**Kick-off: folding camera quadcopter with its own screen remote**

Our buyers want a small camera drone that a teenager can carry in a jacket pocket and fly without a phone. The live picture must appear on the remote. We plan for 200,000 sets a year. Use is indoors and outdoors in calm, dry air.

Aircraft:
- No more than 150 g ready to fly.
- Folded, it fits a pouch of 140 x 110 x 65 mm. Anything that comes off for folding may travel beside it.
- At least 5 minutes in the air on one charge.
- The flight supply is 3.7 V nominal, with a draw of about 30 W at steady full throttle.
- The camera can look anywhere from level to straight down and keeps its angle in flight. Changing the angle between flights is enough.
- When the aircraft drifts into a flat wall, from any side, the blades should not be the first thing to touch it.
- The user changes the battery without tools, and charges it from the micro-USB lead that we already pack.

Remote:
- Held in two hands with a thumb on each stick, and no larger than 175 x 110 x 45 mm over everything.
- The visible picture is at least 55 mm wide.

We are a plastic toy maker and assemble by hand. Our toolroom builds moulds with two slides at most, so plan the shapes around that.

Flight firmware is a separate project. Please come back with a layout, the sizing of the drives, and a plain statement of which targets you meet, which you miss and which need a test.

## Design

**Lift and power**

At the 150 g limit the rotors must carry 1.47 N, or 0.37 N each, before there is any margin to climb. Ideal hover power falls as rotor diameter grows, so I want large, slow rotors. I choose 106 mm. At 0.45 N of thrust the ideal power is T^1.5/√(2ρA) = 2.1 W for a disc of 0.0088 m².

An 8 x 16 mm coreless motor gives 1.2 mN·m at 33,000 rpm, which is 4.1 W for 3.7 V x 1.9 A = 7.0 W. Coupled directly it can't turn such a rotor, which needs 4.3 mN·m at 8,200 rpm. A 4:1 spur stage gives 4.8 mN·m less about a tenth for friction. Direct drive with 53 mm rotors would save the gears but double the ideal hover power, and bring the flight down to about 3 minutes.

Thrust is estimated at 0.45 N a rotor, 1.8 N in all, and is still to be tested.

**Arms on two storeys**

Each rotor sits 74.5 mm from its fold hinge, but the hinges on one side are only 64 mm apart along the body. On one level the folded arms would collide. Arms short enough to pass would put the rotors about 22 mm from their hinges, and the discs would overlap. So the rear hinges sit 23.5 mm lower. The rear arms fold forward first, through 118°; the front arms then fold back above them, through 106°. Open, neighbouring front and rear discs are 30 mm apart and clear the fuselage by at least 12 mm.

The hinge axes are vertical. With arms that fold upward, thrust would load the latch with 0.45 N x 74.5 mm = 34 mN·m. Here only the rotor's torque of 4.3 mN·m tries to turn the arm. A moulded acetal leaf spring with a round tooth drops into a notch 0.55 mm deep in the hinge ring. I estimate that it holds 45 mN·m open and 24 folded. Solid shoulders take the end stops.

A rigid rotor would stick out of the pouch, so each blade swings freely on a post. Spin pulls the blades out; folded, they lie along the arm.

**A shaft that survives knocks**

The rotor shaft is 1.5 mm hardened 420 steel in two flanged sintered bushes, one in the arm's roof and one in a tower of the cover below. The gear wheel's long hub sits between the flanges with 0.3 mm of float. Thrust therefore goes through the hub and the upper flange into the arm, and the motor's bearings see none of it. Two screws pull the cover up into the pod beside the shaft.

The pinion is PA6 and the wheel acetal, a pair that can run dry. The motor stands between four ribs with about 0.3 mm of air round it, because 7.0 - 4.1 = 2.9 W stays in the can as heat.

**Blades and walls**

A full ring round each rotor would keep every wall away. At 57 mm radius and 2.2 x 4 mm section in PP it weighs 2.8 g before its struts, or 11 g for four, out of a lift surplus of 57 g. I use two struts and a cross bar that point outward along the arm and reach 75 mm from the rotor axis. PP bends without cracking. Two jaws snap over pips under the pod and a third pip carries the outer side, so the guards pull off by hand for folding.

This covers side walls only, as the check shows. The hinged blades give way when they touch.

**Fuselage and battery**

The lower shell carries the load, with a canopy above and a belly tray below; all are ABS with walls of about 1 mm. The nose is a separate piece because its grille and lamp holes face forward: it is drawn in that direction and needs no slide. The lower shell and the tray use two slides each, the toolroom's limit.

The 650 mAh cell lives in a case that slides in from the tail and latches in the floor. A charger inside the pack carries the micro-USB socket, so a spare can charge while another pack flies. A charger on the flight board would tie up the aircraft.

**Holding the camera's angle**

A tilt motor would add mass for a movement that is only needed between flights. Instead the camera turns by hand on two acetal caps. A 1.5 mm O-ring at each side is squeezed into a 1.25 mm gap. I estimate 50 mN·m of friction; even with all its 5 g at the face, 9 mm off the axis, the camera would need under 0.5. One lip of the tray stops it level and straight down.

**Screen between the thumbs**

With the sticks below the screen and the keys under them, the frame (58 mm), stick rings (37) and keys (20) stack to 115 mm, over the limit. Keys between the rings would save that height, but all thirteen would crowd into 76 mm of width. With the sticks beside the screen, a 74 mm frame and two 37 mm rings need 148 mm, and the remote comes out 155 mm wide. Thirteen face keys are one moulding on spring arms.

**Making 200,000 sets**

Nearly every plastic piece is injection moulded, with about 1° of draft. Openings in the shells' rims lean 3° where the two halves of the mould shut on each other. ABS serves for shells and arms, PP for blades and guards, acetal for springs, wheels and pivots; the hubs, still ABS in the model, must follow. The shaft is cut from wire, knurled, hardened and ground. The remote's window is laser-cut acrylic and the cell's pad die-cut foam.

**Wires through the hinges**

The motor leads run inside the arm and pass through a 3 mm space under the hinge ring, round its hub, to keyed 10 A plugs on the flight board. A step-up converter to 3.9 V feeds the electronics, so that they hold while the motors pull the cell down. The video board lies in the belly tray, joined by four wires, with a folded flex to the camera.

**Assembly and service**

Each arm is built complete with its drive. The rear arms go on the lower shell and the belly tray closes under them; then come the front arms, nose and canopy. There are 48 tapping screws of four sizes. The battery and guards come off by hand, a blade after two screws, and a front arm once the canopy is off.

**Check against the brief**

The model that follows still lacks four changes named here, to the guards, the click springs, the hubs and the motor leads; all four hold up its release.

- Mass: met; the pieces add up to 126 g (1.24 N) of 150 g. Longer guards leave 22 g for the cut-offs and the chips, which aren't drawn.
- Folded size: met at about 119 x 96 x 55 mm of 140 x 110 x 65 with guards off and blades laid along the arms. Nothing but the pouch keeps the blades there.
- Flight time: to be tested. 80% of 650 mAh at an estimated 5 A in hover gives 6.2 minutes.
- Supply: met; 8.3 A x 3.7 V = 31 W, against about 30, at steady full throttle. Bursts reach 15 A.
- Camera: the range from level to straight down is met; holding in flight is to be tested.
- Wall contact: met at the sides by 19 mm, missed ahead and behind. The front discs reach 17 mm beyond their guards and the rear ones 4 mm. Each guard's cross bar must grow 22 mm at both ends: 22 x cos 23° = 20 mm further ahead and 18 mm behind, for about 2 g in all. A wall ahead pushes the front arms toward folding, and one behind the rear arms. At the longer bar's end 45 mN·m / 126 mm = 0.36 N frees a front arm, so the click springs must be stiffened to a hold worked out from the drifting speed, and tested.
- Battery: met; no tools, micro-USB.
- Remote: met at 155 x 94 x 37 mm of 175 x 110 x 45, with a stick for each thumb; a 2.8 inch picture at 4:3 is 57 mm wide (55 asked), and the opening of 62 mm shows all of it.
- Slides: met, two at most.
- Live picture without a phone: not shown; the Wi-Fi link to the remote needs a range and delay test.
- 200,000 sets by hand: assembly time and mould cavities are yet to be planned.

Weak spots, all still open:
- Thrust is 1.45 times the weight on a charged cell, and by estimate only 1.2 on a half-used one. A flight in calm air must show that it steers; if not, mass must come off.
- Hinge play of 0.2 mm over a 6.8 mm bore lets a guard's tip, 150 mm out, rock by at least 4 mm. If that upsets the hover, the post needs a closer fit.
- The canopy's open stop is estimated to yield from 19 N at a front rotor, and a guard from 7 N at its tip. Crash loads must be worked out, and either thickened if it is too weak.
- A guard's third pip holds with only about 1 N, and must stand higher if flight shakes it loose.
- The hub's press fit is near the limit of ABS. A split hub would throw its blades, so it must be moulded in acetal, and its grip on the shaft tested.
- Motor temperature must be worked out from the 2.9 W, as ABS softens near 100 °C, and the air slots widened if needed; then it and the converter need bench tests.
- A blocked motor is cut by firmware alone; its 4.9 A is too little to trip the cell's 16 A protection circuit. Against burns and fire each motor's lead needs its own thermal cut-off on the can, above the four ribs; its resistance costs some thrust. It is to be sized and tested so that it opens on a blocked rotor at full and part throttle, but never in flight, where it would bring the aircraft down.

design.py (build123d, millimetres) builds the pieces and their assembly, and ends with product, the parts list, where each made piece names the folder of its shop programs. Its other words: bodies: what moves as one, the first standing still; joins: how the copies of a body hold; joints: a tree, each at 0 in the pose drawn; stops: copies that meet at the end of a range; couples: gears, screws, belts and cables; cables: drawn only; order: each copy with the way it comes from, and how far; show: about six seconds of the product at work; bends: pressed aside as the other moves; limbs: a latch, tab or flap that bends as part of its piece; yearly: how many are made in a year; spec: the ratings, loads, sizes and flows of such a product; drives: what moves each axis; tools: tool points with their payload; balances: it walks, flies, swims or balances. Part 1 of 3:

FILE: design.py
"""Folding camera quadcopter with its screen remote."""

import math
from functools import cache

from build123d import *


# ---------------------------------------------------------------- moulding and screws
WALL = 1
DRAFT = 1.0
SHUT_OFF = 3  # draft of the openings in a rim, where cavity and core shut on each other
ROOT_R = WALL / 2  # at the roots of ribs and bosses
PLAY = 0.2  # between mouldings that move
PILOT = {1.4: 1.1, 1.7: 1.35, 2.2: 1.75}  # tapping screws: pilot hole, clearance hole, head, counterbore
CLEAR = {1.4: 1.6, 1.7: 2.0, 2.2: 2.5}
HEAD = {1.4: 2.7, 1.7: 3.2, 2.2: 4.2}
SINK = {1.4: 3.2, 1.7: 3.8, 2.2: 4.8}
SIDES = (1, -1)

# ---------------------------------------------------------------- fuselage: nose toward -y, floor at z = 0
SEAM = 35.5  # canopy on lower shell
KEEL_Z, BELLY_Z = 21, 5.8  # undersides of lower shell and belly tray
KEEL_HALF, KEEL_FRONT, KEEL_WALL, TAIL = 15.2, -34, 1.1, 52
NOSE_PLAN = [(0, -60.8, 90), (17.5, -59.6, 4), (26.6, -51.5, 5)]  # right half: x, y, corner radius
WAIST_HALF = 19.4
PLAN = NOSE_PLAN + [(28.6, -25, 14), (WAIST_HALF, -4, 16), (WAIST_HALF, TAIL, 6)]
CROWN = [(-64, 42.9, 0.2, 1.6), (-54, 45.3, 0.2, 1.9), (-42, 47.1, 0.3, 2.2), (-22, 48.3, 0.4, 2.6), (0, 47.8, 0.8, 4.8), (20, 46, 1.4, 8), (40, 42.7, 1.7, 9.5), (56, 39.4, 1.3, 7)]  # y, height, fall at CREASE_X and at CROWN_HALF
CREASE_X, CROWN_HALF, CROWN_EDGE = 16, 30, 1.6
NOSE_BACK, NOSE_TOP, NOSE_WALL = -51, 42.7, 1.3
GRILLE_COLUMNS, GRILLE_PITCH, GRILLE_ROW, GRILLE_Z, GRILLE_SLOT = 11, 3.1, 1.75, 38.65, (2.1, 0.75)  # three slots to each column, so that the ribs fill
EYE_X, EYE_Y, EYE_Z = 21.3, -51.2, 38.7
EYE_PANEL, EYE_PANEL_DEEP = [(17.6, 36.4, 0.4), (23, 36.4, 0.8), (24.8, 41.5, 0.5), (20.4, 41.5, 0.8)], 0.3  # x, z, corner radius
TONGUE_X, TONGUE_Y, TONGUE = 2 * GRILLE_PITCH, -56.9, (3.6, 1, 2.2)  # wide, thick, deep: the nose stands in two mortises of the chin
LIP_Y, LIP = 30, (1.5, 6, 1.8)  # thick, long, high: two lips of the lower shell locate the canopy's tail
DECK_Z, DECK_BACK = 32, -28  # the cheeks under the front arms
CHIN_Z, CHIN_HALF, CHIN_FRONT = 27.6, 11.5, -56.5
FLARE_Z, FLARE_FRONT = 29.5, 9
EAR_ROOT = 14
TAIL_SCREW = (16.8, 42)
TRAY_SCREW, TRAY_BACK = (11.6, -30.4), 45
KEY_Y, KEY_SIZE, KEY_FLANGE_Z = 13, (4.4, 15), 43.8
KEY_TRAVEL, KEY_GAP = 0.25, 0.3  # KEY_GAP: free play of every key, so that no tolerance presses its switch
POWER_SWITCH_HIGH, SHOULDER_SWITCH_HIGH, PLUNGER_D, KEY_GRIP = 5, 3.8, 2.4, 1.4  # the power key is pressed on its plunger
LAMP_HOLE = (4.3, 0)
GATE_WIDE, GATE_ROOM = 4, 0.8  # the canopy is gated at its tail, and a pocket in the battery's grip clears the vestige

# ---------------------------------------------------------------- arms: x from the hinge to the rotor, z = 0 on the pod's top, +y folds toward the fuselage
HINGE_X, REACH, FOLDED = 21.5, 74.5, 83  # FOLDED: degrees from crosswise
# outer, inner: half widths near the root; split: where the screw draws a post's halves together
FRONT = dict(y=-37, z=46, sweep=23, outer=6.4, inner=7.5, split=-6.4)
REAR = dict(y=27, z=22.5, sweep=35, outer=4.6, inner=4.8, split=-8.5)
ARM_TOP, ARM_BOTTOM, ARM_HALF = -2, -13.2, 6.4
NECK_TOP, NECK_BOTTOM, NECK_INNER, NECK_END, ROOT_END = -3, -9.8, 4, 15, 19.5
RING_R, RING_BOTTOM, RING_EDGE, HUB_D, POST_D = 5.6, -6.8, 0.4, 6.6, 4.4
BUTTRESS = [(22.3, 36.9), (14.6, 37.6), (14.6, 39.2), (11.5, 39.2), (12, 37.4), (14, 35.4)]  # ties a rear arm's open stop to the tray's wall
NECK_RIB = (-2.2, 0.4)
NOTCH_DEPTH, NOTCH_FLANK, FOLDED_FLANK, CLICK_R = 0.55, 30, 65, 0.5  # V notches for the round tooth of a click spring, which holds about 45 mN m open and 24 folded
CLICK_SEAT = RING_R - NOTCH_DEPTH + CLICK_R
POD_R, POD_BORE_R, POD_BOTTOM, POD_STEP = 10.2, 9.1, -12, -10.8
POD_ROOM_R, POD_SCREW_R, POD_SCREW_ANGLE, POD_RIB_ANGLE = 8.9, 7.5, 80, 36  # two screws draw the cover's bowl against their bosses and two ribs
LUG_R, LUG_TOP = 12.8, -7
BAND_X, BAND_WIDTH, BAND_PROUD = 63.8, 1.2, 0.5
VENT_X, VENT_PITCH, VENT_Y, VENT_SIZE = 51.5, 5.6, 4, (3.6, 1)
CLIP_X, CLIP_WIDTH, CLIP_Z, CLIP_BARB, BARB_HALF = 60.5, 2.6, -6.4, 0.45, 0.9
COVER_SCREW_X, COVER_THICK, COVER_SINK = 25, 1, 1.3
BOWL_BOTTOM, CUP_BOTTOM, SPIGOT_D, SPIGOT_LONG = -17.6, -21.1, 7.6, 4
LEG_ROOT_D, LEG_TIP_D = 10.2, 6.2
SPRING_LEG, SPRING_THICK, SPRING_HIGH, SPRING_SLANT, SPRING_PRELOAD = 12, 1.6, 3.5, 24, 0.3
SPRING_TOOTH, SPRING_LEAD = 1.4, 0.8  # from the leaf's middle to the centre of a tooth's tip; the chamfers that lead it over the ring
SPRING_TENON, SPRING_ROOT_HIGH = (3.6, 2.1, 3.2), 4.9  # long, thick, deep; the shell above its root keeps it in

# ---------------------------------------------------------------- rotor drive
MODULE, PINION_TEETH, WHEEL_TEETH, SHIFT, BACKLASH = 0.3, 9, 36, 0.3, 0.04
CENTRES = MODULE * (PINION_TEETH + WHEEL_TEETH) / 2
MOTOR_D, MOTOR_LONG, MOTOR_SHAFT_D, MOTOR_TOP = 8, 16, 1, -3.6
SOCKET_D, SOCKET_TOP, SOCKET_SLOT = 8.7, -9, 2.2
ROOF_Z = -1.1
SHAFT_D, SHAFT_BOTTOM, SHAFT_TOP, FLAT_FROM, FLAT_AT = 1.5, -11, 4.2, 0.4, 0.45
KNURL_D, KNURL_FROM, KNURL_TO = 1.6, -7.4, -2.6
BUSH_D, BUSH_LONG, FLANGE_D, FLANGE_THICK, TOWER_TOP = 3, 1.5, 4, 0.4, -8.5  # flanges inward: the gear wheel traps both bushes
WHEEL_TOP, WHEEL_FACE, PINION_FACE, PINION_GAP, END_FLOAT = -1.7, 1.5, 1.9, 0.2, 0.3
PINION_R, PINION_ROOM = MODULE * (PINION_TEETH / 2 + 1 + SHIFT), 0.45  # over its tips, and from them to the pod's wall
PRESS = 0.04  # interference of bushes, pinion, wheel, hub and power key
WHEEL_ENDS = (TOWER_TOP + FLANGE_THICK + END_FLOAT / 2, -BUSH_LONG - FLANGE_THICK - END_FLOAT / 2)

# ---------------------------------------------------------------- propellers and guards
BLADE_PIVOT, BLADE_Z, BLADE_EYE_D, BLADE_ROOT = 5.5, 5.7, 6.8, 2
HUB_BOTTOM, HUB_PLATE, HUB_WIDTH, HUB_POST_D, CAP_Z, CAP_TOP = 0.4, 3.4, 7.4, 3.2, 6.9, 8.7
BLADE = [(2, 2.4, -2.4, 0, 0, 1.8, 0.02), (5, 2.9, -3, 0.1, -0.1, 1.7, 0.05), (8.5, 4, -6, 0.7, -1.6, 1.3, 0.3), (12, 4.8, -9.4, 1.2, -3.3, 1.1, 0.6),
         (16, 5.2, -11, 1.4, -4.2, 1, 0.9), (21, 5.3, -10.2, 1.4, -3.7, 0.9, 0.9), (27, 5.2, -8.6, 1.3, -2.8, 0.9, 0.8), (33, 4.9, -7.2, 1.2, -2, 0.8, 0.7),
         (39, 4.6, -5.9, 1.1, -1.4, 0.8, 0.5), (44, 4.2, -4.9, 1, -0.9, 0.8, 0.5), (47.5, 2.2, -4.2, 0.6, -0.7, 0.8, 0.3)]  # station, leading and trailing y, their heights, thickness, camber
GUARD_TOP, GUARD_BOTTOM, GUARD_R, GUARD_THICK = -12.1, -16.3, 11.8, 2.2
PIP_ANGLE, PIP_HIGH, JAW_ROOT, JAW_OPEN = 125, 0.45, -1, 7.5  # the guard's jaws spring over two pips
CATCH_HALF, CATCH_ROOT, CATCH_TOP, CATCH_OPEN = 1.6, -9.8, -7.5, 4.5  # a third pip, on a spring finger of the bowl, carries the ring's outer side
STRUT = [(0, 10.5, -14.2, 3.7), (12, 10.9, -14.2, 3.7), (24, 10.9, -14.1, 3.7), (36, 10.5, -13.8, 3.7), (47, 9.8, -13, 3.8), (56, 9, -11, 4),
         (62, 8.2, -7.8, 4.4), (67, 7.4, -3.2, 5), (71, 6.6, 2.2, 5.4), (74, 6, 6.4, 4.6)]  # station, y, z, height

# ---------------------------------------------------------------- camera
TILT_Y, TILT_Z = -46, 14.5
CAMERA_HALF, CAMERA_HIGH, CAMERA_DEEP = 11, 15, 9  # CAMERA_DEEP: each half, from the tilt axis
CAMERA_WALL, CAMERA_FACE, RECESS, LENS_D = 1.1, 1.6, (15, 9.2), 8
DIMPLE_X, DIMPLE_D, DOTS, DOT_PITCH, DOT_Y, DOT_D = 9.1, 1.8, 11, 1.5, -5.8, 0.8
CAMERA_SCREWS = [(7.4, 3.9), (-7.4, -3.9)]
SENSOR_BLOCK, POCKET_Z, FLEX_SLOT = 8.5, 4.5, (13, 1.2)
CHEEK_X, PIVOT_CAP_X, PIVOT_CAP_D = 12.25, 15.3, 8.6
JOURNAL_D, PIVOT_HOLE_D, PIVOT_BARB, PIVOT_SLIT, O_RING = 4.6, 4, 0.35, 1.4, (6, 1.5)
COLLAR_X, SADDLE_HALF = 12, 3.2  # each friction ring sits on a collar of the camera, and drops into a saddle of its cheek

# ---------------------------------------------------------------- battery and boards
PACK_HALF, PACK_FRONT, PACK_BACK, PACK_FLOOR, PACK_WALL = 13.6, -2, 58, 24.1, 1
PACK_Z, PACK_TOP = KEEL_Z + WALL, SEAM - PLAY  # it slides on the bay's floor, under the canopy's ribs
PACK_SEAM = PACK_TOP - PACK_WALL
GUIDE_PLAY, GUIDES, HOLD_DOWN_Y = 0.1, [(2, 33), (38, 27)], 4.5  # GUIDES: y and top of the bay's side ribs
CELL, CELL_Y, PAD_THICK = (24, 44.5, 8), 34.4, 1.5  # with its protection circuit; on foam, with 0.7 above it to swell
CELL_FRONT, CELL_Z = CELL_Y - CELL[1] / 2, PACK_FLOOR + PAD_THICK
LATCH_Y, LATCH_ROOT, LATCH_END, LATCH_HALF, LATCH_THICK, LATCH_BARB, LATCH_OPEN = 49, 39, 55.6, 5.2, 1.8, 1.1, 6.7  # the barb stands 0.8 in the floor, and about 4 N on the pad free it
CONTACT_Z, CONTACT_PITCH = 30, 2.5  # above the pack's middle, so that it can't be plugged in upside down
BOARD_Z, BOARD_THICK = 36, 0.8
CHARGE_TOP, CHARGE_PLAN, CHARGE_GRIPS = CONTACT_Z - 2, [(12.3, -0.8, 1), (12.3, 10.6, 1)], [(10.9, -0.2), (10.9, 10.1)]
USB_Y, USB_MOUTH, CHARGE_LAMP, CELL_LEADS, THERMISTOR_Y = 5, (8.2, 3.4), (-7.4, 0.6), (1.8, 6.6), 9.2  # USB_MOUTH: for a micro-USB B plug
BOARD_PLAN = [(13.4, -22.5, 1), (13.4, -1, 0.5), (12.2, -1, 0.5), (12.2, 12.5, 1), (17.9, 12.5, 1), (17.9, 21.5, 1), (14, 21.5, 1), (14, 33, 2)]
BOARD_SCREWS = [(10.5, -4.2), (15.9, 17)]
SOCKET_FRONT_Y, SOCKET_UNDER_Y, SOCKET_X = -16, -11, 9.4
VIDEO_Z, VIDEO_PLAN, VIDEO_SCREWS = 10.2, [(12.6, -26, 1.5), (12.6, 19, 1.5)], [(10, -16), (-10, -16)]
FLEX_SOCKET, CAMERA_SOCKET, FLEX_SOCKET_Y, VIDEO_SOCKET_Y = (10, 4, 2), (17, 4, 2), -23.5, -15
PH_PITCH, PH_THICK, PH_HIGH, PH_PLUG, PH_SIDE, PH_TAIL = 2, 4.5, 6, 7.8, 4.8, 1.6  # JST PH; the motors' plugs have the same depth and height, at CONTACT_PITCH

# ---------------------------------------------------------------- remote: x across, y up, z out of its face
REMOTE_AT, REMOTE_TURN = (-118.3, -7.3, 0), 22
R_WALL, R_DRAFT, R_SEAM, R_BACK, R_RAISED = 1.5, 2, -11, -23, 2.5
R_PLAN = [(75.5, 0, 13), (77.5, 76, 7), (45, 83.3, 20)]
R_TOWER_HALF, R_TOWER_FROM, R_TOP = 45.5, 71.5, 94
BAR_HALF, BAR_Y = 29.4, 87.5
WINDOW, WINDOW_R, WINDOW_THICK, WINDOW_Y, WINDOW_PLAY = (69, 52), 1.5, 1, 58.4, 0.7
DISPLAY, DISPLAY_OPENING = (69.2, 50, 2.4), (62, 45)  # 2.8 inch LCD
STICK_X, STICK_Y, STICK_PIVOT, STICK_DOME_R, STICK_KNOB_D, STICK_RIBS, STICK_TILT = 56.5, 57, -5.5, 13.4, 12, 30, 25
SIDE_KEYS, SIDE_KEY = [(46.5, 31), (59, 31), (46.3, 20.3)], (10, 6)
ROUND_KEY, ROUND_KEY_D = (59.7, 17), 10
MIDDLE_KEYS, MIDDLE_PITCH, MIDDLE_Y, MIDDLE_KEY = 5, 11.6, 20.3, (9, 5)
SPINE_Y, SPINE_WIDTH, RISERS, PEG_X, PEG_Y = 9.5, 3, (33.5, 70), 52, 25
SHOULDER_AT, SHOULDER_SLOPE, SHOULDER_KEY = (57, 80.6, -10), 12.7, (20, 7)
SHOULDER_FLANGE = (-3.1, -2)
R_SCREWS, BAR_SCREW = [(60, 5), (40, 89)], (20, 90.6)
R_BOARD_Z, R_BOARD_THICK = -13.2, 1.2
R_BOARD_PLAN = [(7, 1.9, 1), (7, 10, 1), (68.5, 10, 4), (68.5, 74.1, 3), (44, 79.7, 3)]
R_BOARD_SCREWS = [(40, 41), (65, 38.5), (17.4, 14.2)]
R_CELL, R_CELL_Y, R_SOCKET, R_FLEX, R_BUZZER = (53, 34, 5), 52, (0, 16), (0, 36), (36, 53)  # R_CELL: with its protection circuit


# ================================================================ drafted features
def mirrored(half):
    """A whole outline from its right half."""
    return list(half) + [(-x, *rest) for x, *rest in reversed(half) if x]


def rect(x0, x1, y0, y1, r=0.0):
    return [(x0, y0, r), (x1, y0, r), (x1, y1, r), (x0, y1, r)]


def pad(wide, long, r=0.0):
    return rect(-wide / 2, wide / 2, -long / 2, long / 2, r)


def pairs(*places):
    """Each place, and its twin on the left."""
    return [(side * x, *rest) for x, *rest in places for side in SIDES]


def lean(height, draft=DRAFT):
    return abs(height) * math.tan(math.radians(draft))


def outline(corners, z=0.0, inset=0.0):
    """A closed wire at height z through corners (x, y, radius), moved inward by inset."""
    if sum(a[0] * b[1] - b[0] * a[1] for a, b in zip(corners, corners[1:] + corners[:1])) < 0:
        corners = corners[::-1]
    points, turns = [Vector(c[0], c[1], z) for c in corners], []
    for k, (corner, point) in enumerate(zip(corners, points)):
        a, b = (point - points[k - 1]).normalized(), (points[(k + 1) % len(points)] - point).normalized()
        angle = math.atan2(a.cross(b).Z, a.dot(b))
        point = point + Vector(0, 0, 1).cross(a + b) * (inset / (1 + a.dot(b)))
        radius = max(corner[2] - inset * math.copysign(1, angle), 0.15) if corner[2:] and corner[2] else 0
        run = radius * math.tan(abs(angle) / 2)
        bulge = (b - a).normalized() * (radius / math.cos(angle / 2) - radius) if radius else Vector()
        turns.append((point - a * run, point + bulge, point + b * run, radius))
    edges = []
    for (start, middle, end, radius), following in zip(turns, turns[1:] + turns[:1]):
        edges += [Edge.make_three_point_arc(start, middle, end)] if radius else []
        edges.append(Edge.make_line(end, following[0]))
    return Wire(edges)


class Tapered(BasePartObject):
    """An outline lofted through levels (z, inset)."""

    def __init__(self, corners, *levels, mode=Mode.ADD):
        super().__init__(Solid.make_loft([outline(corners, z, inset) for z, inset in levels], ruled=True), mode=mode)


class Prism(Tapered):
    """An outline at z0, extruded to z1 with draft."""

    def __init__(self, corners, z0, z1, inset=0.0, draft=DRAFT, mode=Mode.ADD):
        super().__init__(corners, (z0, inset), (z1, inset + lean(z1 - z0, draft)), mode=mode)


class Turned(BasePartObject):
    """A section (r, z, radius) revolved about z."""

    def __init__(self, section, mode=Mode.ADD):
        super().__init__(Solid.revolve(Face(outline(section)).rotate(Axis.X, 90), 360, Axis.Z), mode=mode)


class Pin(Turned):
    """A round boss or core of diameter d at z0, drafted toward z1; tip chamfers that end, mouth leads into the other."""

    def __init__(self, d, z0, z1, draft=DRAFT, tip=0.0, mouth=0.0, mode=Mode.ADD):
        r0, r1, way = d / 2, d / 2 - lean(z1 - z0, draft), math.copysign(1, z1 - z0)
        start = [(r0 + mouth, z0), (r0, z0 + way * mouth)] if mouth else [(r0, z0)]
        end = [(r1, z1 - way * tip), (r1 - tip, z1)] if tip else [(r1, z1)]
        super().__init__([(0, z0), *start, *end, (0, z1)], mode=mode)


class Across(BasePartObject):
    """A side view extruded from a to b: (x, z) along "y", or (y, z) along "x"."""

    def __init__(self, corners, along, a, b, mode=Mode.ADD):
        plane, way = (Plane.YZ.offset(a), (b - a, 0, 0)) if along == "x" else (Plane.XZ.offset(-a), (0, b - a, 0))
        super().__init__(Solid.extrude(Face(outline(corners)).moved(plane.location), way), mode=mode)


CUT, KEEP = Mode.SUBTRACT, Mode.INTERSECT
FORWARD = Plane.XZ.location  # turns a piece's z toward the nose


def arm_place(pair, side=1, angle=None):
    """The frame of a front or rear arm: open, or at an angle behind crosswise."""
    angle = math.copysign(pair["sweep"], pair["y"]) if angle is None else angle
    return Location((side * HINGE_X, pair["y"], pair["z"]), 90 - side * (90 - angle))


def hand(pair, side):
    """1 for an arm that folds anticlockwise, -1 for its mirror image."""
    return side if pair is FRONT else -side


def spring_place(pair, side):
    """A click spring stands with one tooth in the hinge ring's notch, and points away from the fuselage's middle."""
    seat = Location((side * (HINGE_X - CLICK_SEAT), pair["y"], pair["z"] + RING_BOTTOM + 0.1), math.copysign(90 + side * SPRING_SLANT, pair["y"]))
    return seat * Pos(0, hand(pair, side) * (SPRING_PRELOAD - SPRING_TOOTH))


def spring_seats(pair, *rooms):
    """Two pedestals with mortises for the click springs."""
    long, thick, deep = SPRING_TENON
    with BuildPart() as part:
        with Locations(*(spring_place(pair, side) * Pos(SPRING_LEG + long / 2, 0) for side in SIDES)):
            Prism(pad(long + 2, thick + 2, 0.8), -0.3, -12, draft=-0.6)
            Tapered(pad(long, thick), (-0.3, -0.15), (-0.6, 0.04), (-deep, 0.04), mode=CUT)
            Prism(pad(long - 0.8, thick - 0.1), -deep, -8.5, inset=0.02, draft=0.6, mode=CUT)
        with BuildPart(mode=KEEP):
            add(rooms)
    return part.part


def fold_stop(pair, side, z0, z1):
    """The shoulder that an arm's neck meets when it is folded."""
    way = hand(pair, side)
    with BuildPart() as part:
        with Locations(Pos(0, 0, -pair["z"]) * arm_place(pair, side, math.copysign(FOLDED, -pair["y"]))):
            Prism([(9.8, way * NECK_INNER), (13.4, way * NECK_INNER), (12.8, way * 8.7), (9.3, way * 8.2)], z0, z1, draft=0.6)
    return part.part


# ================================================================ fuselage
@cache
def head(inset=0.0):
    """The crowned body above the seam, or with an inset the room in it."""
    arches = []
    for y, top, crease, fall in CROWN:  # an arched spine, blended into two sloping shoulders
        drop = lambda x: crease * (x / CREASE_X) ** 2 if x < CREASE_X else crease + (fall - crease) * (x - CREASE_X) / (CROWN_HALF - CREASE_X)
        rim = [Vector(x, y, top - drop(abs(x)) - inset) for x in range(-CROWN_HALF, CROWN_HALF + 1, 4)]
        feet = [Vector(p.X, y, KEEL_Z) for p in (rim[-1], rim[0])]
        arches.append(Wire([Edge.make_spline(rim, parameters=[p.X for p in rim]), *(Edge.make_line(a, b) for a, b in zip([rim[-1], *feet], [*feet, rim[0]]))]))
    with BuildPart() as part:
        Prism(mirrored(PLAN), SEAM - bool(inset), 50, inset, draft=2)
        add(Solid.make_loft(arches), mode=KEEP)
        fillet(max(part.faces(), key=lambda f: f.center().Z).edges(), CROWN_EDGE - inset * 0.8)
    return part.part


def arm_slots(side):
    """What a front arm sweeps out of the canopy's skirt; its front end is the open stop."""
    way = hand(FRONT, side)
    edge = [(arm_place(FRONT, side) * Pos(x, -way * FRONT["outer"])).position for x in (3, 14)]
    with BuildPart() as part:
        Prism([*((p.X, p.Y) for p in edge), (side * 33, -20), (side * 22, -20)], FRONT["z"] + NECK_TOP + PLAY, FRONT["z"] + NECK_BOTTOM - 1, inset=0.06, draft=-SHUT_OFF)
        Prism(rect(side * 16, side * 34, -26.3, FLARE_FRONT), SEAM - 1, FRONT["z"] + ARM_TOP + PLAY, draft=SHUT_OFF)
    return part.part


def nose_opening():
    with BuildPart() as part:
        Prism(rect(-32, 32, -66, NOSE_BACK), NOSE_TOP, SEAM - 1, inset=-0.06, draft=-SHUT_OFF)
    return part.part


def behind_nose():
    """The nose's back leans like the canopy's opening."""
    with BuildPart() as part:
        Across([(NOSE_BACK + way * lean(20, SHUT_OFF), NOSE_TOP - way * 20) for way in SIDES[::-1]] + [(-30, NOSE_TOP - 20), (-30, NOSE_TOP + 20)], "x", -45, 45)
    return part.part


@cache
def make_canopy():
    hinge_top = FRONT["z"] + NECK_TOP + PLAY / 2
    with BuildPart() as stops:  # the front arms open against these blocks
        for side in SIDES:
            Prism(rect(side * (HINGE_X + 1.8), side * 30, NOSE_BACK + 0.1, FRONT["y"]), 47, SEAM, draft=0.6)
        add(head(WALL / 2), mode=KEEP)
    with BuildPart() as bosses:
        with Locations(*pairs((HINGE_X, FRONT["y"]))):
            Pin(HUB_D, 48, hinge_top)
            Pin(POST_D, hinge_top + 0.5, FRONT["z"] + FRONT["split"], draft=0.6, tip=0.3)
        with Locations(*pairs(TAIL_SCREW)):
            Pin(4, 44, SEAM)
        add(head(WALL / 2), mode=KEEP)
    with BuildPart() as ribs:
        with Locations((0, FRONT["y"])), GridLocations(0, 4, 1, 2):  # ribs between the posts
            Prism(pad(2 * HINGE_X - 1, 1.2, 0.4), 48, hinge_top + 0.2, draft=0.6)
        with Locations(*pairs((KEEL_HALF - KEEL_WALL - 1, FLARE_FRONT))):  # ribs along the waist
            Prism(pad(1.1, 30, 0.4), 48, hinge_top - 1, draft=0.6)
        with Locations(*pairs((KEEL_HALF - KEEL_WALL - 1, HOLD_DOWN_Y))):  # their legs pass the board, and hold the pack's nose down
            Tapered(pad(1.1, 7), (48, 0), (SEAM, lean(48 - SEAM, 0.6)))
            Across([(1, SEAM), (4, SEAM), (4, SEAM + 1)], "x", -1, 1, mode=CUT)
        with Locations(*pairs((6, TAIL - 6))):  # ribs that hold the pack down on its latch
            Prism(pad(1.1, 11, 0.4), 45, SEAM, draft=0.6)
        with Locations((0, KEY_Y)):
            Prism(pad(KEY_SIZE[0] + 2.6, KEY_SIZE[1] + 2.6, 2.4), 48, KEY_FLANGE_Z + KEY_GAP)
        add(head(WALL / 2), mode=KEEP)
    with BuildPart() as part:
        add(head())
        add(head(WALL), mode=CUT)
        add(ribs.part)
        fillet(part.edges(Select.NEW), ROOT_R)
        add(stops.part)
        add(nose_opening(), mode=CUT)
        for side in SIDES:
            add(arm_slots(side), mode=CUT)
        add(bosses.part)
        with Locations(*pairs((HINGE_X, FRONT["y"]))):
            Pin(PILOT[1.7], SEAM, hinge_top + 1, draft=0, mode=CUT)
        with Locations(*pairs(TAIL_SCREW)):
            Pin(PILOT[1.4], SEAM, SEAM + 3.5, draft=0, mouth=0.2, mode=CUT)
        with Locations((0, KEY_Y)):
            Tapered(pad(*KEY_SIZE, 1.2), (KEY_FLANGE_Z + KEY_GAP, -0.6), (KEY_FLANGE_Z + KEY_GAP + 0.5, -0.25), (49, -0.17), mode=CUT)
        with Locations(*pairs(LAMP_HOLE)):
            Pin(1, SEAM, 50, draft=0, mode=CUT)
    return part.part


@cache
def make_nose():
    slots = [((column - GRILLE_COLUMNS // 2) * GRILLE_PITCH, GRILLE_Z + (row + column % 2 / 2) * GRILLE_ROW) for column in range(GRILLE_COLUMNS) for row in (-1, 0, 1)]
    corner_slots = pairs(*((GRILLE_COLUMNS // 2 * GRILLE_PITCH + 2.6, GRILLE_Z + row * GRILLE_ROW) for row in (0.5, 1.5)))
    with BuildPart() as holders:
        with Locations(*(FORWARD * Pos(x, z) for x, z in pairs((EYE_X, EYE_Z)))):
            Pin(5.6, 60, -EYE_Y + 1)
        add(head(WALL / 2), mode=KEEP)
    with BuildPart() as panels:
        with Locations(FORWARD):
            for side in SIDES:
                Prism([(side * x, z, r) for x, z, r in EYE_PANEL], 60, 52, draft=0.6)
        Prism(mirrored(PLAN), SEAM, 50, EYE_PANEL_DEEP, draft=2, mode=CUT)
    with BuildPart() as part:
        add(head())
        add(head(NOSE_WALL), mode=CUT)
        with Locations(FORWARD):
            Prism(rect(-32, 32, SEAM - 3, NOSE_TOP - 0.05), -NOSE_BACK - 1, 64, inset=-0.02, mode=KEEP)
        add(behind_nose(), mode=CUT)
        add(holders.part)
        add(panels.part, mode=CUT)
        with Locations(*pairs((TONGUE_X, TONGUE_Y, SEAM))):
            wide, thick, deep = TONGUE
            Across([(-2.8, 0.05), (-thick / 2, 0.05), (-thick / 2, -deep), (thick / 2, -deep), (thick / 2, 1), (-2.8, 1)], "x", -wide / 2, wide / 2)
        for places, wide in ((slots, GRILLE_SLOT[0]), (corner_slots, 1.1)):
            with Locations(*(FORWARD * Pos(x, z) for x, z in places)):
                Prism(pad(wide, GRILLE_SLOT[1]), 62, 56, draft=0, mode=CUT)
        with Locations(*(FORWARD * Pos(x, z) for x, z in pairs((EYE_X, EYE_Z)))):
            Pin(3.06, 50, 60, draft=0, mode=CUT)
            Pin(3.3, 60, 54.6, mode=CUT)
    return part.part


@cache
def hull(inset=0.0):
    """Keel, cheeks, chin and tail flare of the lower shell, or with an inset the room in them."""
    top, slant, flank = SEAM + 2 * bool(inset), inset * 1.3, inset * KEEL_WALL / WALL
    with BuildPart() as part:
        Tapered(rect(-KEEL_HALF, KEEL_HALF, KEEL_FRONT, TAIL - 0.1, 2.5), (top, flank), (KEEL_Z + 0.6 + inset, flank + 0.2), (KEEL_Z + inset, flank + 0.7))
        Tapered(mirrored(NOSE_PLAN + [(28.4, DECK_BACK, 4.6)]), (top, inset), (SEAM - 0.8 + inset / 3, inset + 0.05), (DECK_Z + inset, 3.6 + inset / 3))
        add(Solid.make_loft([outline(rect(-17.3, 17.3, -59.3, -30, 1.8), SEAM - 0.5, slant), outline(rect(-CHIN_HALF - inset * 0.8, CHIN_HALF + inset * 0.8, CHIN_FRONT - inset / 2, -31, 1.8), CHIN_Z + inset, slant)], ruled=True))
        flare, foot = rect(-WAIST_HALF, WAIST_HALF, FLARE_FRONT, TAIL, 6), rect(-14.4, 14.4, FLARE_FRONT + 2, TAIL - 0.5, 3)
        flare[:2] = [(x, y, 1.8) for x, y, _ in flare[:2]]
        add(Solid.make_loft([outline(flare, top, inset), outline(flare, SEAM - 0.8 + inset / 3, inset + 0.05), outline(foot, FLARE_Z - 1 + inset / 3, slant)], ruled=True))
    return part.part


def battery_mouth():
    with BuildPart() as part:
        Prism(rect(-PACK_HALF - PLAY, PACK_HALF + PLAY, TAIL - 4, TAIL + 20), KEEL_Z + WALL, SEAM + 1, draft=-SHUT_OFF)
    return part.part


@cache
def make_lower_shell():
    floor, ear_z, boss_top = KEEL_Z + WALL, REAR["z"] + NECK_TOP + PLAY / 2, FRONT["z"] + NECK_BOTTOM - PLAY / 2
    with BuildPart() as ribs:  # they tie the front posts to each other and to the walls
        with Locations((0, FRONT["y"])):
            Prism(pad(60, 1.2), CHIN_Z, SEAM, draft=0.6)
        with Locations(*pairs((HINGE_X, FRONT["y"] - 0.5))):
            Prism(pad(1.2, 19, 0.4), DECK_Z, SEAM, draft=0.6)
        add(hull(WALL / 2), mode=KEEP)
        with Locations(*pairs(BOARD_SCREWS[0])):  # posts of the flight board
            Pin(4.2, KEEL_Z + 0.5, BOARD_Z)
    with BuildPart() as bosses:
        with Locations(*pairs((HINGE_X, FRONT["y"]))):
            Pin(HUB_D, DECK_Z + 0.5, boss_top)
            Pin(POST_D, SEAM, FRONT["z"] + FRONT["split"], draft=0.6, tip=0.3)
        for side in SIDES:
            Prism(rect(side * (BOARD_SCREWS[0][0] + 1), side * (KEEL_HALF - 0.5), BOARD_SCREWS[0][1] - 0.7, BOARD_SCREWS[0][1] + 0.7), KEEL_Z + 0.8, SEAM - 2, draft=0.6)
        with Locations(*pairs(TRAY_SCREW)):
            Pin(4.4, KEEL_Z + 0.5, KEEL_Z + 5.5)
        add(spring_seats(FRONT, hull(WALL / 2), head(WALL)))
    with BuildPart() as rim_bosses:
        with Locations(*pairs(BOARD_SCREWS[1])):
            Pin(3.8, FLARE_Z - 1, BOARD_Z)
        with Locations(*pairs(TAIL_SCREW)):
            Prism(pad(5.7, 5.6, 1.5), FLARE_Z - 2, SEAM)
        with Locations(*pairs((TONGUE_X, TONGUE_Y))):  # mortises for the nose
            Prism(rect(-TONGUE[0] / 2 - 1.1, TONGUE[0] / 2 + 1.1, -3.5, TONGUE[1] / 2 + 1.1), SEAM, CHIN_Z, draft=-0.6)
            Tapered(pad(*TONGUE[:2]), (SEAM, -0.35), (SEAM - 0.4, -0.06), (SEAM - TONGUE[2] - 0.3, -0.03), mode=CUT)
        with Locations(*pairs((WAIST_HALF - WALL, LIP_Y))):  # roots of the lips
            Prism(pad(2 * LIP[0] + 0.2, LIP[1]), SEAM, FLARE_Z, draft=-0.6)
        add(hull(WALL / 2), mode=KEEP)
    with BuildPart() as part:
        add(hull())
        for side in SIDES:  # cradle ribs
            add(Solid.make_loft([outline(rect(side * (KEEL_HALF - 1.6 + less), side * (KEEL_HALF - 0.1 - less), y, KEEL_FRONT + 1.6), z) for y, z, less in ((TILT_Y, DECK_Z + 0.4, 0), (TILT_Y + 3, KEEL_Z, 0.2))], ruled=True))
        add(hull(WALL), mode=CUT)
        add(ribs.part)
        fillet([edge for edge in part.edges(Select.NEW) if edge.center().Z < SEAM - 0.01], ROOT_R)
        add(bosses.part)
        add(rim_bosses.part)
        for side in SIDES:
            # wall behind the folded front arm, and rear hinge ear
            Prism(rect(side * (KEEL_HALF - KEEL_WALL), side * KEEL_HALF, DECK_BACK + 0.2, FLARE_FRONT + 1), SEAM, FRONT["z"] + ARM_TOP, draft=0.6)
            add(fold_stop(FRONT, side, SEAM, FRONT["z"] + NECK_TOP - 1))
            Prism([(side * 13, REAR["y"] - 7), (side * 27.6, REAR["y"] - 5.4, 5), (side * 27.6, REAR["y"] + 5.4, 5), (side * 13, REAR["y"] + 7)], ear_z, floor - 0.2, draft=12)
            # lip inside the canopy, and ribs that centre the pack before it meets its pins
            with Locations((side * (WAIST_HALF - WALL - LIP[0] / 2 - 0.1), LIP_Y)):
                Tapered(pad(*LIP[:2]), (SEAM, 0), (SEAM + LIP[2] - 0.6, 0.05), (SEAM + LIP[2], 0.28))
            face = PACK_HALF - lean(PACK_SEAM - PACK_Z, 0.6) + GUIDE_PLAY
            for y, top in GUIDES:
                Prism([(side * x, y + along) for x, along in ((KEEL_HALF - 0.7, -2), (face, -1), (face, 1), (KEEL_HALF - 0.7, 7))], floor - 0.1, top, draft=0.6)
        Prism(rect(-EAR_ROOT, EAR_ROOT, REAR["y"] - 8, REAR["y"] + 8), ear_z, KEEL_Z, mode=CUT)
        with Locations(*pairs((HINGE_X, REAR["y"]))):
            Pin(POST_D, ear_z + 0.5, REAR["z"] + REAR["split"], draft=0.6, tip=0.3)
            Pin(PILOT[1.7] + 0.05, REAR["z"] + REAR["split"], ear_z + 0.5, draft=0.6, mode=CUT)
        with Locations(*pairs((HINGE_X, FRONT["y"]))):
            Pin(CLEAR[1.7], FRONT["z"] + FRONT["split"], DECK_Z, draft=0.6, mode=CUT)
            Pin(SINK[1.7], DECK_Z - 1, SEAM - 0.5, mode=CUT)
        with Locations(*pairs(*BOARD_SCREWS)):
            Pin(PILOT[1.4], BOARD_Z, BOARD_Z - 3.8, draft=0, mouth=0.2, mode=CUT)
        with Locations(*pairs(BOARD_SCREWS[0])):
            Pin(2, KEEL_Z, BOARD_Z - 5, draft=0.6, mode=CUT)
        with Locations(*pairs(TRAY_SCREW)):
            Pin(PILOT[1.7], KEEL_Z, KEEL_Z + 4.5, draft=0, mouth=0.2, mode=CUT)
        with Locations(*pairs(TAIL_SCREW)):
            Pin(CLEAR[1.4], FLARE_Z, SEAM + 1, draft=0, mode=CUT)
        for side in SIDES:
            Prism(rect(side * (TAIL_SCREW[0] - 1.6), side * 24, TAIL_SCREW[1] - 1.7, TAIL_SCREW[1] + 1.7, 1.5), FLARE_Z - 2, SEAM - WALL, draft=0.6, mode=CUT)
        add(battery_mouth(), mode=CUT)
        # latch window and wire passage
        Prism(rect(-LATCH_HALF, LATCH_HALF, LATCH_Y - 3.5, LATCH_Y + 0.1), floor + 0.5, KEEL_Z - 1, inset=-0.1, mode=CUT)
        Prism(rect(-13.1, 13.1, SOCKET_UNDER_Y - 7, SOCKET_UNDER_Y + 3.5, 1.5), floor + 0.5, KEEL_Z - 1, mode=CUT)
        # rounded roots
        roots = pairs((KEEL_HALF, REAR["y"], floor), (EAR_ROOT, REAR["y"], KEEL_Z), (KEEL_HALF, FRONT["y"], DECK_Z), (KEEL_HALF - 1.6, FRONT["y"], DECK_Z - 2))  # hinge ears and cradle ribs
        roots += [(0, KEEL_FRONT, CHIN_Z), *pairs((TONGUE_X, TILT_Y - 2, CHIN_Z + WALL), (TONGUE_X, TONGUE_Y + 2, CHIN_Z + WALL))]  # chin, spring seats and mortises
        for side in SIDES:  # webs of the board posts, and hubs of the front posts
            roots += pairs((KEEL_HALF - KEEL_WALL, BOARD_SCREWS[0][1] + side * WALL, CHIN_Z), (HINGE_X - HUB_D / 3, FRONT["y"] + side * HUB_D / 3, DECK_Z + WALL))
        fillet([part.edges().sort_by_distance(root)[0] for root in roots], ROOT_R)
    return part.part


TRAY_PLAN = rect(-KEEL_HALF + 0.2, KEEL_HALF - 0.2, KEEL_FRONT + 0.2, TRAY_BACK, 3)
EAR_TOP, LIP_TOP = REAR["z"] + NECK_BOTTOM - 0.6, TILT_Z - CAMERA_HIGH / 2 - 0.02


@cache
def belly(inset=0.0):
    """The belly tray with its hinge ears, or with an inset the room in it."""
    ears = mirrored([(12, REAR["y"] - 9), (28, REAR["y"] - 6, 5), (28, REAR["y"] + 9.5, 6.5), (12, REAR["y"] + 11)])
    with BuildPart() as part:
        Tapered(TRAY_PLAN, (KEEL_Z + bool(inset), inset), (BELLY_Z + 1.5 + inset / 2, inset + 0.25), (BELLY_Z + inset, inset * 0.6 + 1.6))
        Tapered(ears, (EAR_TOP + bool(inset), inset), (EAR_TOP - 2 + inset / 2, inset + 0.05), (EAR_TOP - 3.6 + inset, inset * 0.6 + 1.5))
    return part.part


def tray_openings():
    """Where the rear arms and the camera's flex pass the tray's walls."""
    with BuildPart() as part:
        Prism(rect(-45, 45, REAR["y"] - 8.9, REAR["y"] + 10.6), EAR_TOP, KEEL_Z + 1, draft=-SHUT_OFF)
        Prism(rect(-4.05, 4.05, TILT_Y + 5, KEEL_FRONT + 2.7), LIP_TOP, KEEL_Z + 1, draft=-SHUT_OFF)
    return part.part


def cradle_gap():
    """Between the cheeks, where the camera comes down with its friction rings: a lead-in, then a taper to the saddles."""
    ring_r, low = O_RING[0] / 2 + O_RING[1] + 0.1, TILT_Z - 4.8
    with BuildPart() as part:
        Across(mirrored([(CHEEK_X - 0.05, low), (CHEEK_X + 0.05, KEEL_Z - 1.7), (CHEEK_X + 0.7, KEEL_Z + 0.1)]), "y", TILT_Y - 8, TILT_Y + 8)
        Across([(TILT_Y - 4.2, low - 1), (TILT_Y + 5.8, low - 1), (TILT_Y + 5.8 + lean(KEEL_Z + 2 - low, SHUT_OFF), KEEL_Z + 1), (TILT_Y - 5.8, KEEL_Z + 1)], "x", -20, 20, mode=KEEP)
        with BuildPart(mode=CUT):
            for side in SIDES:
                Prism(rect(side * (CAMERA_HALF + 0.3), side * KEEL_HALF, TILT_Y - SADDLE_HALF, TILT_Y + SADDLE_HALF), low - 1, TILT_Z, inset=0.02)
            with Locations(Plane.YZ.offset(-20).location * Pos(TILT_Y, TILT_Z)):
                Pin(2 * ring_r, 0, 40, draft=0, mode=CUT)
    return part.part


@cache
def make_belly_tray():
    floor, boss_top = BELLY_Z + WALL, REAR["z"] + NECK_BOTTOM - PLAY / 2
    stop = [tuple((arm_place(REAR) * Pos(x, REAR["outer"])).position)[:2] for x in (3.8, 7.2)] + BUTTRESS
    stops = [[(side * x, y) for x, y in stop] for side in SIDES]
    with BuildPart() as cheeks:
        for side in SIDES:
            Prism(rect(side * (CHEEK_X - 0.2), side * KEEL_HALF, TILT_Y - 5.5, KEEL_FRONT + 1.2, 0.8), KEEL_Z, BELLY_Z, draft=0.6)
            Prism(rect(side * (CAMERA_HALF + 0.3), side * (CHEEK_X + 1), TILT_Y - SADDLE_HALF, TILT_Y + SADDLE_HALF), TILT_Z, BELLY_Z, inset=-0.1, draft=0.6)
        Across([(TILT_Y - 5.6, KEEL_Z + 1), (TILT_Y - 5.2, TILT_Z - 5.8, 5), (KEEL_FRONT + 2, BELLY_Z + 1.6), (KEEL_FRONT + 2, KEEL_Z + 1)], "x", -20, 20, mode=KEEP)
        add(cradle_gap(), mode=CUT)
    with BuildPart() as roots:  # of the screw towers and the rear arms' open stops
        with Locations(*pairs(TRAY_SCREW)):
            Pin(6, BELLY_Z, KEEL_Z, draft=0.6)
        for plan in stops:
            Prism(plan, EAR_TOP, BELLY_Z, inset=-0.02, draft=-0.6)
        add(belly(WALL / 2), mode=KEEP)
    with BuildPart() as part:
        add(belly())
        add(cheeks.part)
        Prism(rect(-4, 4, TILT_Y + CAMERA_HIGH / 2 + 0.02, KEEL_FRONT + 2.2), LIP_TOP, BELLY_Z + 0.05)  # stops the camera level and straight down
        add(belly(WALL), mode=CUT)
        add(tray_openings(), mode=CUT)
        add(roots.part)
        with Locations(*pairs((HINGE_X, REAR["y"]))):
            Pin(HUB_D, EAR_TOP - 3, boss_top)
            Pin(POST_D, EAR_TOP, REAR["z"] + REAR["split"], draft=0.6, tip=0.3)
            Pin(CLEAR[1.7], BELLY_Z, KEEL_Z, draft=0, mode=CUT)
            Pin(SINK[1.7], BELLY_Z, REAR["z"] + NECK_BOTTOM - 1.2, mode=CUT)
        for side, plan in zip(SIDES, stops):  # open and folded stops of the rear arms
            Prism(plan, EAR_TOP, REAR["z"] + RING_BOTTOM - 0.3, inset=-0.02, draft=0.6)
            add(fold_stop(REAR, side, KEEL_Z, REAR["z"] + NECK_BOTTOM))
        add(spring_seats(REAR, belly(WALL / 2)))
        with Locations(*pairs(TRAY_SCREW)):
            Pin(CLEAR[1.7], BELLY_Z, KEEL_Z + 1, draft=0, mode=CUT)
            Pin(SINK[1.7] + 0.2, BELLY_Z - 1, KEEL_Z - 1.2, draft=0.6, mode=CUT)
        with Locations(*VIDEO_SCREWS):
            Pin(3.6, floor - 0.5, VIDEO_Z)
            Pin(PILOT[1.4], VIDEO_Z, floor - 0.3, draft=0, mouth=0.2, mode=CUT)
        with Locations(*pairs((9, 14), (9, FLEX_SOCKET_Y))):  # rests of the video board
            Pin(2.4, floor - 0.5, VIDEO_Z)
        with Locations((0, 4)), GridLocations(3, 0, 5, 1):  # cooling slots
            Prism(pad(1.2, 22, 0.5), floor + 0.5, BELLY_Z - 1, mode=CUT)
        with Locations(Plane.YZ.offset(-20).location * Pos(TILT_Y, TILT_Z)):
            Pin(JOURNAL_D + PLAY, 0, 40, draft=0, mode=CUT)
    return part.part


@cache
def make_click_spring():
    long, thick, deep = SPRING_TENON
    leaf = [(0, 0), (SPRING_LEG, 0), (SPRING_LEG, SPRING_ROOT_HIGH - 0.2), (SPRING_LEG * 0.55, SPRING_HIGH), (0, SPRING_HIGH)]
    with BuildPart() as part:
        Across(leaf, "y", -SPRING_THICK / 2, SPRING_THICK / 2)
        Across(rect(SPRING_LEG, SPRING_LEG + long, -deep, SPRING_ROOT_HIGH), "y", -thick / 2, thick / 2)
        with BuildPart():  # a tooth on each side, so that one spring serves both hands
            tip = SPRING_TOOTH + CLICK_R
            Prism(pad(2 * CLICK_R, 2 * tip, CLICK_R - 0.01), 0, SPRING_HIGH, draft=0)
            Across(mirrored([(tip - SPRING_LEAD, 0), (tip + 0.1, SPRING_LEAD + 0.1), (tip + 0.1, SPRING_HIGH - SPRING_LEAD - 0.1), (tip - SPRING_LEAD, SPRING_HIGH)]), "x", -1, 1, mode=KEEP)
    return part.part


@cache
def make_power_key():
    slope, top = 0.085, 47.3 - KEY_FLANGE_Z
    with BuildPart() as part:
        Prism(pad(*KEY_SIZE, 1.2), 0, top + 1)
        Across([(-9, top + 9 * slope), (9, top - 9 * slope), (9, 6), (-9, 6)], "x", -4, 4, mode=CUT)
        Prism(pad(KEY_SIZE[0] + 2, KEY_SIZE[1] + 2, 2), -0.9, 0)  # flange and stem
        Prism(pad(KEY_SIZE[0] - 2, KEY_SIZE[1] - 2.2, 0.6), -0.9, top - 1.6, mode=CUT)
        seat = BOARD_Z + BOARD_THICK + POWER_SWITCH_HIGH - KEY_FLANGE_Z
        Pin(PLUNGER_D + 1.8, top - 1.2, seat - KEY_GRIP)
        Pin(PLUNGER_D - PRESS, seat - KEY_GRIP, seat, draft=0, mouth=0.3, mode=CUT)
        Pin(PLUNGER_D - 0.7, seat, top - 1.6, mode=CUT)
    return part.part


# ================================================================ camera: z along the lens, from the tilt axis
def camera_half(screws):
    with BuildPart() as part:
        Prism(pad(2 * CAMERA_HALF, CAMERA_HIGH, 2.2), 0, CAMERA_DEEP, draft=0.6)
        fillet(part.edges().group_by(Axis.Z)[-1], 0.7)
        Prism(pad(2 * CAMERA_HALF, CAMERA_HIGH, 2.2), 0, CAMERA_DEEP - CAMERA_FACE, CAMERA_WALL, draft=0.6, mode=CUT)
        with Locations(*screws):
            Pin(5.2, CAMERA_DEEP - 1, 0)
        with Locations(*(Rot(0, side * 90, 0) for side in SIDES)):
            Pin(O_RING[0], CAMERA_HALF - 0.5, COLLAR_X, draft=0, tip=0.25)
            Pin(PIVOT_HOLE_D, COLLAR_X, 0, draft=0, mouth=0.2, mode=CUT)
        split(bisect_by=Plane.XY)
    return part.part

@cache
def make_camera_front():
    with BuildPart() as part:
        add(camera_half(CAMERA_SCREWS))
        Prism(pad(*RECESS, 1.4), CAMERA_DEEP + 0.1, CAMERA_DEEP - 0.4, draft=15, mode=CUT)
        Pin(LENS_D, CAMERA_DEEP, CAMERA_DEEP - 2, mode=CUT)
        with Locations(*pairs((DIMPLE_X, 0))):
            Pin(DIMPLE_D, CAMERA_DEEP, CAMERA_DEEP - 0.3, draft=15, mode=CUT)
        with Locations((0, DOT_Y)), GridLocations(DOT_PITCH, 0, DOTS, 1):
            Pin(DOT_D, CAMERA_DEEP, CAMERA_DEEP - 0.25, draft=15, mode=CUT)
        with BuildPart():
            Prism(pad(SENSOR_BLOCK + 2.6, SENSOR_BLOCK + 2.6), CAMERA_DEEP - CAMERA_FACE, POCKET_Z)
            Tapered(pad(SENSOR_BLOCK, SENSOR_BLOCK), (CAMERA_DEEP - CAMERA_FACE, -0.03), (POCKET_Z + 0.4, -0.06), (POCKET_Z, -0.3), mode=CUT)
        with Locations(*CAMERA_SCREWS):
            Pin(PILOT[1.4], 0, 5, draft=0.5, mouth=0.2, mode=CUT)
        with Locations(*((x, -y) for x, y in CAMERA_SCREWS)):  # dowels
            Prism(pad(4.8, 5), CAMERA_DEEP - 1, 4)
            Pin(1.6, 4.5, -1.5, tip=0.3)
    return part.part


@cache
def make_camera_back():
    screws = [(-x, y) for x, y in CAMERA_SCREWS]
    with BuildPart() as part:
        add(camera_half(screws))
        with Locations(*screws):
            Pin(CLEAR[1.4], 0, CAMERA_DEEP, draft=0, mode=CUT)
            Pin(SINK[1.4] + 0.2, CAMERA_DEEP + 0.1, 1, draft=0.6, mode=CUT)
        with Locations(*CAMERA_SCREWS):
            Pin(5.2, CAMERA_DEEP - 1, 0)
            Pin(1.55, 0, 6, draft=0.5, mouth=0.2, mode=CUT)
        with Locations((0, 2.4)):  # rib behind the module
            Prism(pad(6, 1.2), CAMERA_DEEP - 1, -1, draft=0.6)
        Prism(pad(*FLEX_SLOT), CAMERA_DEEP - 2, CAMERA_DEEP + 1, mode=CUT)  # passes the flex's wide end
    return part.part


@cache
def make_pivot_cap():
    """It turns in the cradle's cheek, and two barbs snap behind the camera's wall."""
    shoulder, journal, neck = COLLAR_X - PIVOT_CAP_X, JOURNAL_D / 2, PIVOT_HOLE_D / 2 - 0.02
    catch, barb = CAMERA_HALF - PIVOT_CAP_X - CAMERA_WALL - 0.1, PIVOT_HOLE_D / 2 + PIVOT_BARB
    with BuildPart() as part:
        Turned([(0, shoulder), (neck, shoulder), (neck, catch), (barb, catch), (barb, catch - 0.3), (neck - 0.2, catch - 1.2), (0, catch - 1.2)])
        Prism(pad(6, 2.6), shoulder, catch - 2, draft=0, mode=KEEP)
        Turned([(0, 2.8), (PIVOT_CAP_D / 2 - 0.5, 2.3, 1.2), (PIVOT_CAP_D / 2, 0.1), (journal, 0), (journal, shoulder), (0, shoulder)])
        Across(rect(-PIVOT_SLIT / 2, PIVOT_SLIT / 2, catch - 2, -0.1, 0.5), "y", -3, 3, mode=CUT)
    return part.part


# ================================================================ arms
def arm_plan(pair):
    outer, inner = pair["outer"], pair["inner"]
    return [(0, 1 - min(outer, RING_R)), (2.5, -outer), (ROOT_END + 1, -outer), (REACH - 12, -ARM_HALF - 0.02), (REACH - 4, -ARM_HALF),
            (REACH - 4, ARM_HALF), (REACH - 12, ARM_HALF + 0.02), (ROOT_END, inner), (NECK_END, NECK_INNER), (0, NECK_INNER)]


@cache
def arm_body(front, inset=0.0):
    """Beam of an arm, or with an inset the room in it."""
    pair, drop = FRONT if front else REAR, bool(inset)
    top = [(REACH, ARM_TOP - inset), (ROOT_END - 2 + inset / 3, ARM_TOP - inset), (NECK_END + inset / 3, NECK_TOP - inset), (-1, NECK_TOP - inset)]
    under = [(-1, ARM_BOTTOM - 1)] if inset else [(-1, NECK_BOTTOM), (NECK_END, NECK_BOTTOM), (ROOT_END, ARM_BOTTOM)]
    with BuildPart() as part:
        Tapered(arm_plan(pair), (ARM_BOTTOM - 2, inset - lean(5.4, 0.6)), (ARM_TOP - 0.5 - inset / 2, inset + lean(7.3, 0.6)), (ARM_TOP + 0.1, inset + 0.6))
        Across(top + under + [(REACH, ARM_BOTTOM - drop)], "y", -10, 10, mode=KEEP)
    return part.part


def notch(rising):
    """A V round the seated tooth, x outward; its flank on +y rises at that angle, the other at NOTCH_FLANK."""
    a, b = math.radians(rising), math.radians(NOTCH_FLANK)
    x, y = -CLICK_R * (math.sin(a) + math.sin(b)) / math.sin(a + b), CLICK_R * (math.cos(b) - math.cos(a)) / math.sin(a + b)
    return [(x, y), (x + 1.6, y - 1.6 / math.tan(b)), (x + 1.6, y + 1.6 / math.tan(a))]


def round_pod(radius, angle):
    """Two places in the pod, at that angle to each side of the arm's line, with x outward."""
    return [Location((REACH, 0, 0), side * angle) * Pos(radius, 0) for side in SIDES]


def round_end(half, long):
    """A strip along x whose inner end is round about the origin."""
    return [(-half, -half, half - 0.05), (long, -half), (long, half), (-half, half, half - 0.05)]


POD_SCREWS = round_pod(POD_SCREW_R, POD_SCREW_ANGLE)


@cache
def make_arm(front, way):
    pair = FRONT if front else REAR
    with BuildPart() as lug:
        Turned([(POD_R - 0.6, POD_BOTTOM), (LUG_R, POD_BOTTOM), (LUG_R - 0.1, LUG_TOP - 2.2, 1), (POD_R - 0.6, LUG_TOP + 0.4)])
        Prism([(3, -8.6), (14, -6), (14, 6), (3, 8.6)], POD_BOTTOM, 0, mode=KEEP)
        Prism(rect(POD_R + 0.2, LUG_R - 1.2, -2.6, 2.6), POD_BOTTOM, POD_BOTTOM + 1.8, mode=CUT)  # takes the guard's tongue
    with BuildPart() as part:
        add(arm_body(front))
        with Locations((REACH, 0)):
            Turned([(0, 0), (POD_R - 1.5, 0, 0.4), (POD_R - 1.3, -0.6), (POD_R - 0.15, -0.6, 0.6), (POD_R, POD_BOTTOM), (0, POD_BOTTOM)])
            add(lug.part)
        with Locations((BAND_X, 0)):
            band = pad(BAND_WIDTH, 2 * (ARM_HALF + BAND_PROUD))
            Tapered(band, (ARM_BOTTOM, -0.1), (ARM_TOP, 0.02), (ARM_TOP + BAND_PROUD, 0.35))
        with BuildPart(mode=CUT):
            add(arm_body(front, WALL))
            rib = [(0, NECK_RIB[0]), (NECK_END, NECK_RIB[0]), (COVER_SCREW_X, -0.7), (COVER_SCREW_X, 0.7), (NECK_END, NECK_RIB[1]), (0, NECK_RIB[1])]
            Prism(rib, ARM_TOP, NECK_BOTTOM, draft=0.6, mode=CUT)
            with Locations((REACH, 0)):  # the pod's wall stays above the motor, and holds it down
                Pin(2 * POD_R, MOTOR_TOP + PLAY, 0, mode=CUT)
        with Locations((REACH, 0)):
            Turned([(0, ROOF_Z), (POD_ROOM_R - 0.8, ROOF_Z), (POD_ROOM_R, ROOF_Z - 0.8), (BOWL_R - 0.05, POD_STEP), (BOWL_R, ARM_BOTTOM - 1), (0, ARM_BOTTOM - 1)], mode=CUT)
            Pin(FLANGE_D + 1.2, ROOF_Z + 0.1, -BUSH_LONG)
            Pin(BUSH_D - PRESS, -BUSH_LONG, 1, draft=0, mouth=0.2, mode=CUT)
        with Locations((REACH - CENTRES, 0)):  # room round the pinion
            Pin(2 * (PINION_R + PINION_ROOM), MOTOR_TOP, ROOF_Z, draft=0.6, tip=0.3, mode=CUT)
        with Locations(*POD_SCREWS):
            Prism(round_end(1.45, 2), POD_STEP, ROOF_Z + 0.1, draft=-0.6)
            Pin(PILOT[1.4], POD_STEP, POD_STEP + 6, draft=0, mouth=0.2, mode=CUT)
        with Locations(*round_pod(POD_ROOM_R, POD_RIB_ANGLE)):
            Prism(rect(-0.8, 0.5, -0.8, 0.8), POD_STEP, ROOF_Z + 0.1, draft=-0.6)
        # hinge ring with its two notches, and the way for the leads under it
        Prism(rect(-1, RING_R + 2.5, NECK_RIB[1], NECK_INNER + 1), NECK_BOTTOM - 1, RING_BOTTOM, mode=CUT)
        Turned([(0, RING_BOTTOM), (RING_R - RING_EDGE, RING_BOTTOM), (RING_R, RING_BOTTOM + RING_EDGE), (RING_R - 0.05, NECK_TOP - RING_EDGE), (RING_R - 0.05 - RING_EDGE, NECK_TOP), (0, NECK_TOP)])
        Pin(HUB_D, RING_BOTTOM + 0.5, NECK_BOTTOM)
        Pin(POST_D + PLAY, NECK_TOP, NECK_BOTTOM, draft=0.5, mouth=0.3, mode=CUT)
        for angle, flank in ((180 + pair["sweep"], NOTCH_FLANK), (180 - FOLDED, FOLDED_FLANK)):  # the slanted leaf yields readily to an unfolding arm, so that flank is steep
            with PolarLocations(CLICK_SEAT, 1, angle):
                Prism(notch(flank), NECK_TOP + 0.5, RING_BOTTOM - 0.1, inset=-0.02, draft=0.6, mode=CUT)
        with Locations((COVER_SCREW_X, 0)):
            Pin(3.6, ARM_TOP - 0.5, ARM_BOTTOM + COVER_SINK)
            Pin(PILOT[1.4], ARM_BOTTOM + COVER_SINK, ARM_BOTTOM + COVER_SINK + 4, draft=0, mouth=0.2, mode=CUT)
        with Locations((VENT_X, 0)), GridLocations(VENT_PITCH, 2 * VENT_Y, 3, 2):
            Prism(pad(*VENT_SIZE, 0.3), ARM_TOP + 0.1, ARM_TOP - WALL - 0.3, mode=CUT)
        for side in SIDES:  # grooves whose floors catch the cover's clips
            Prism(rect(CLIP_X - 2.4, CLIP_X + 2.4, side * (ARM_HALF - 1.6), side * (ARM_HALF - 0.8)), ARM_TOP - 0.6, CLIP_Z - 1, draft=0.6)
            Prism(rect(CLIP_X - CLIP_WIDTH / 2 - 0.2, CLIP_X + CLIP_WIDTH / 2 + 0.2, side * (ARM_HALF - CLIP_BARB - 0.2), side * 9), ARM_TOP + 0.1, CLIP_Z, draft=0.6, mode=CUT)
        if way < 0:
            mirror(about=Plane.XZ, mode=Mode.REPLACE)
    return part.part


COVER_Z = ARM_BOTTOM - COVER_THICK
BOWL_R, BOWL_SEAM = POD_BORE_R - 0.05, GUARD_BOTTOM - 0.3
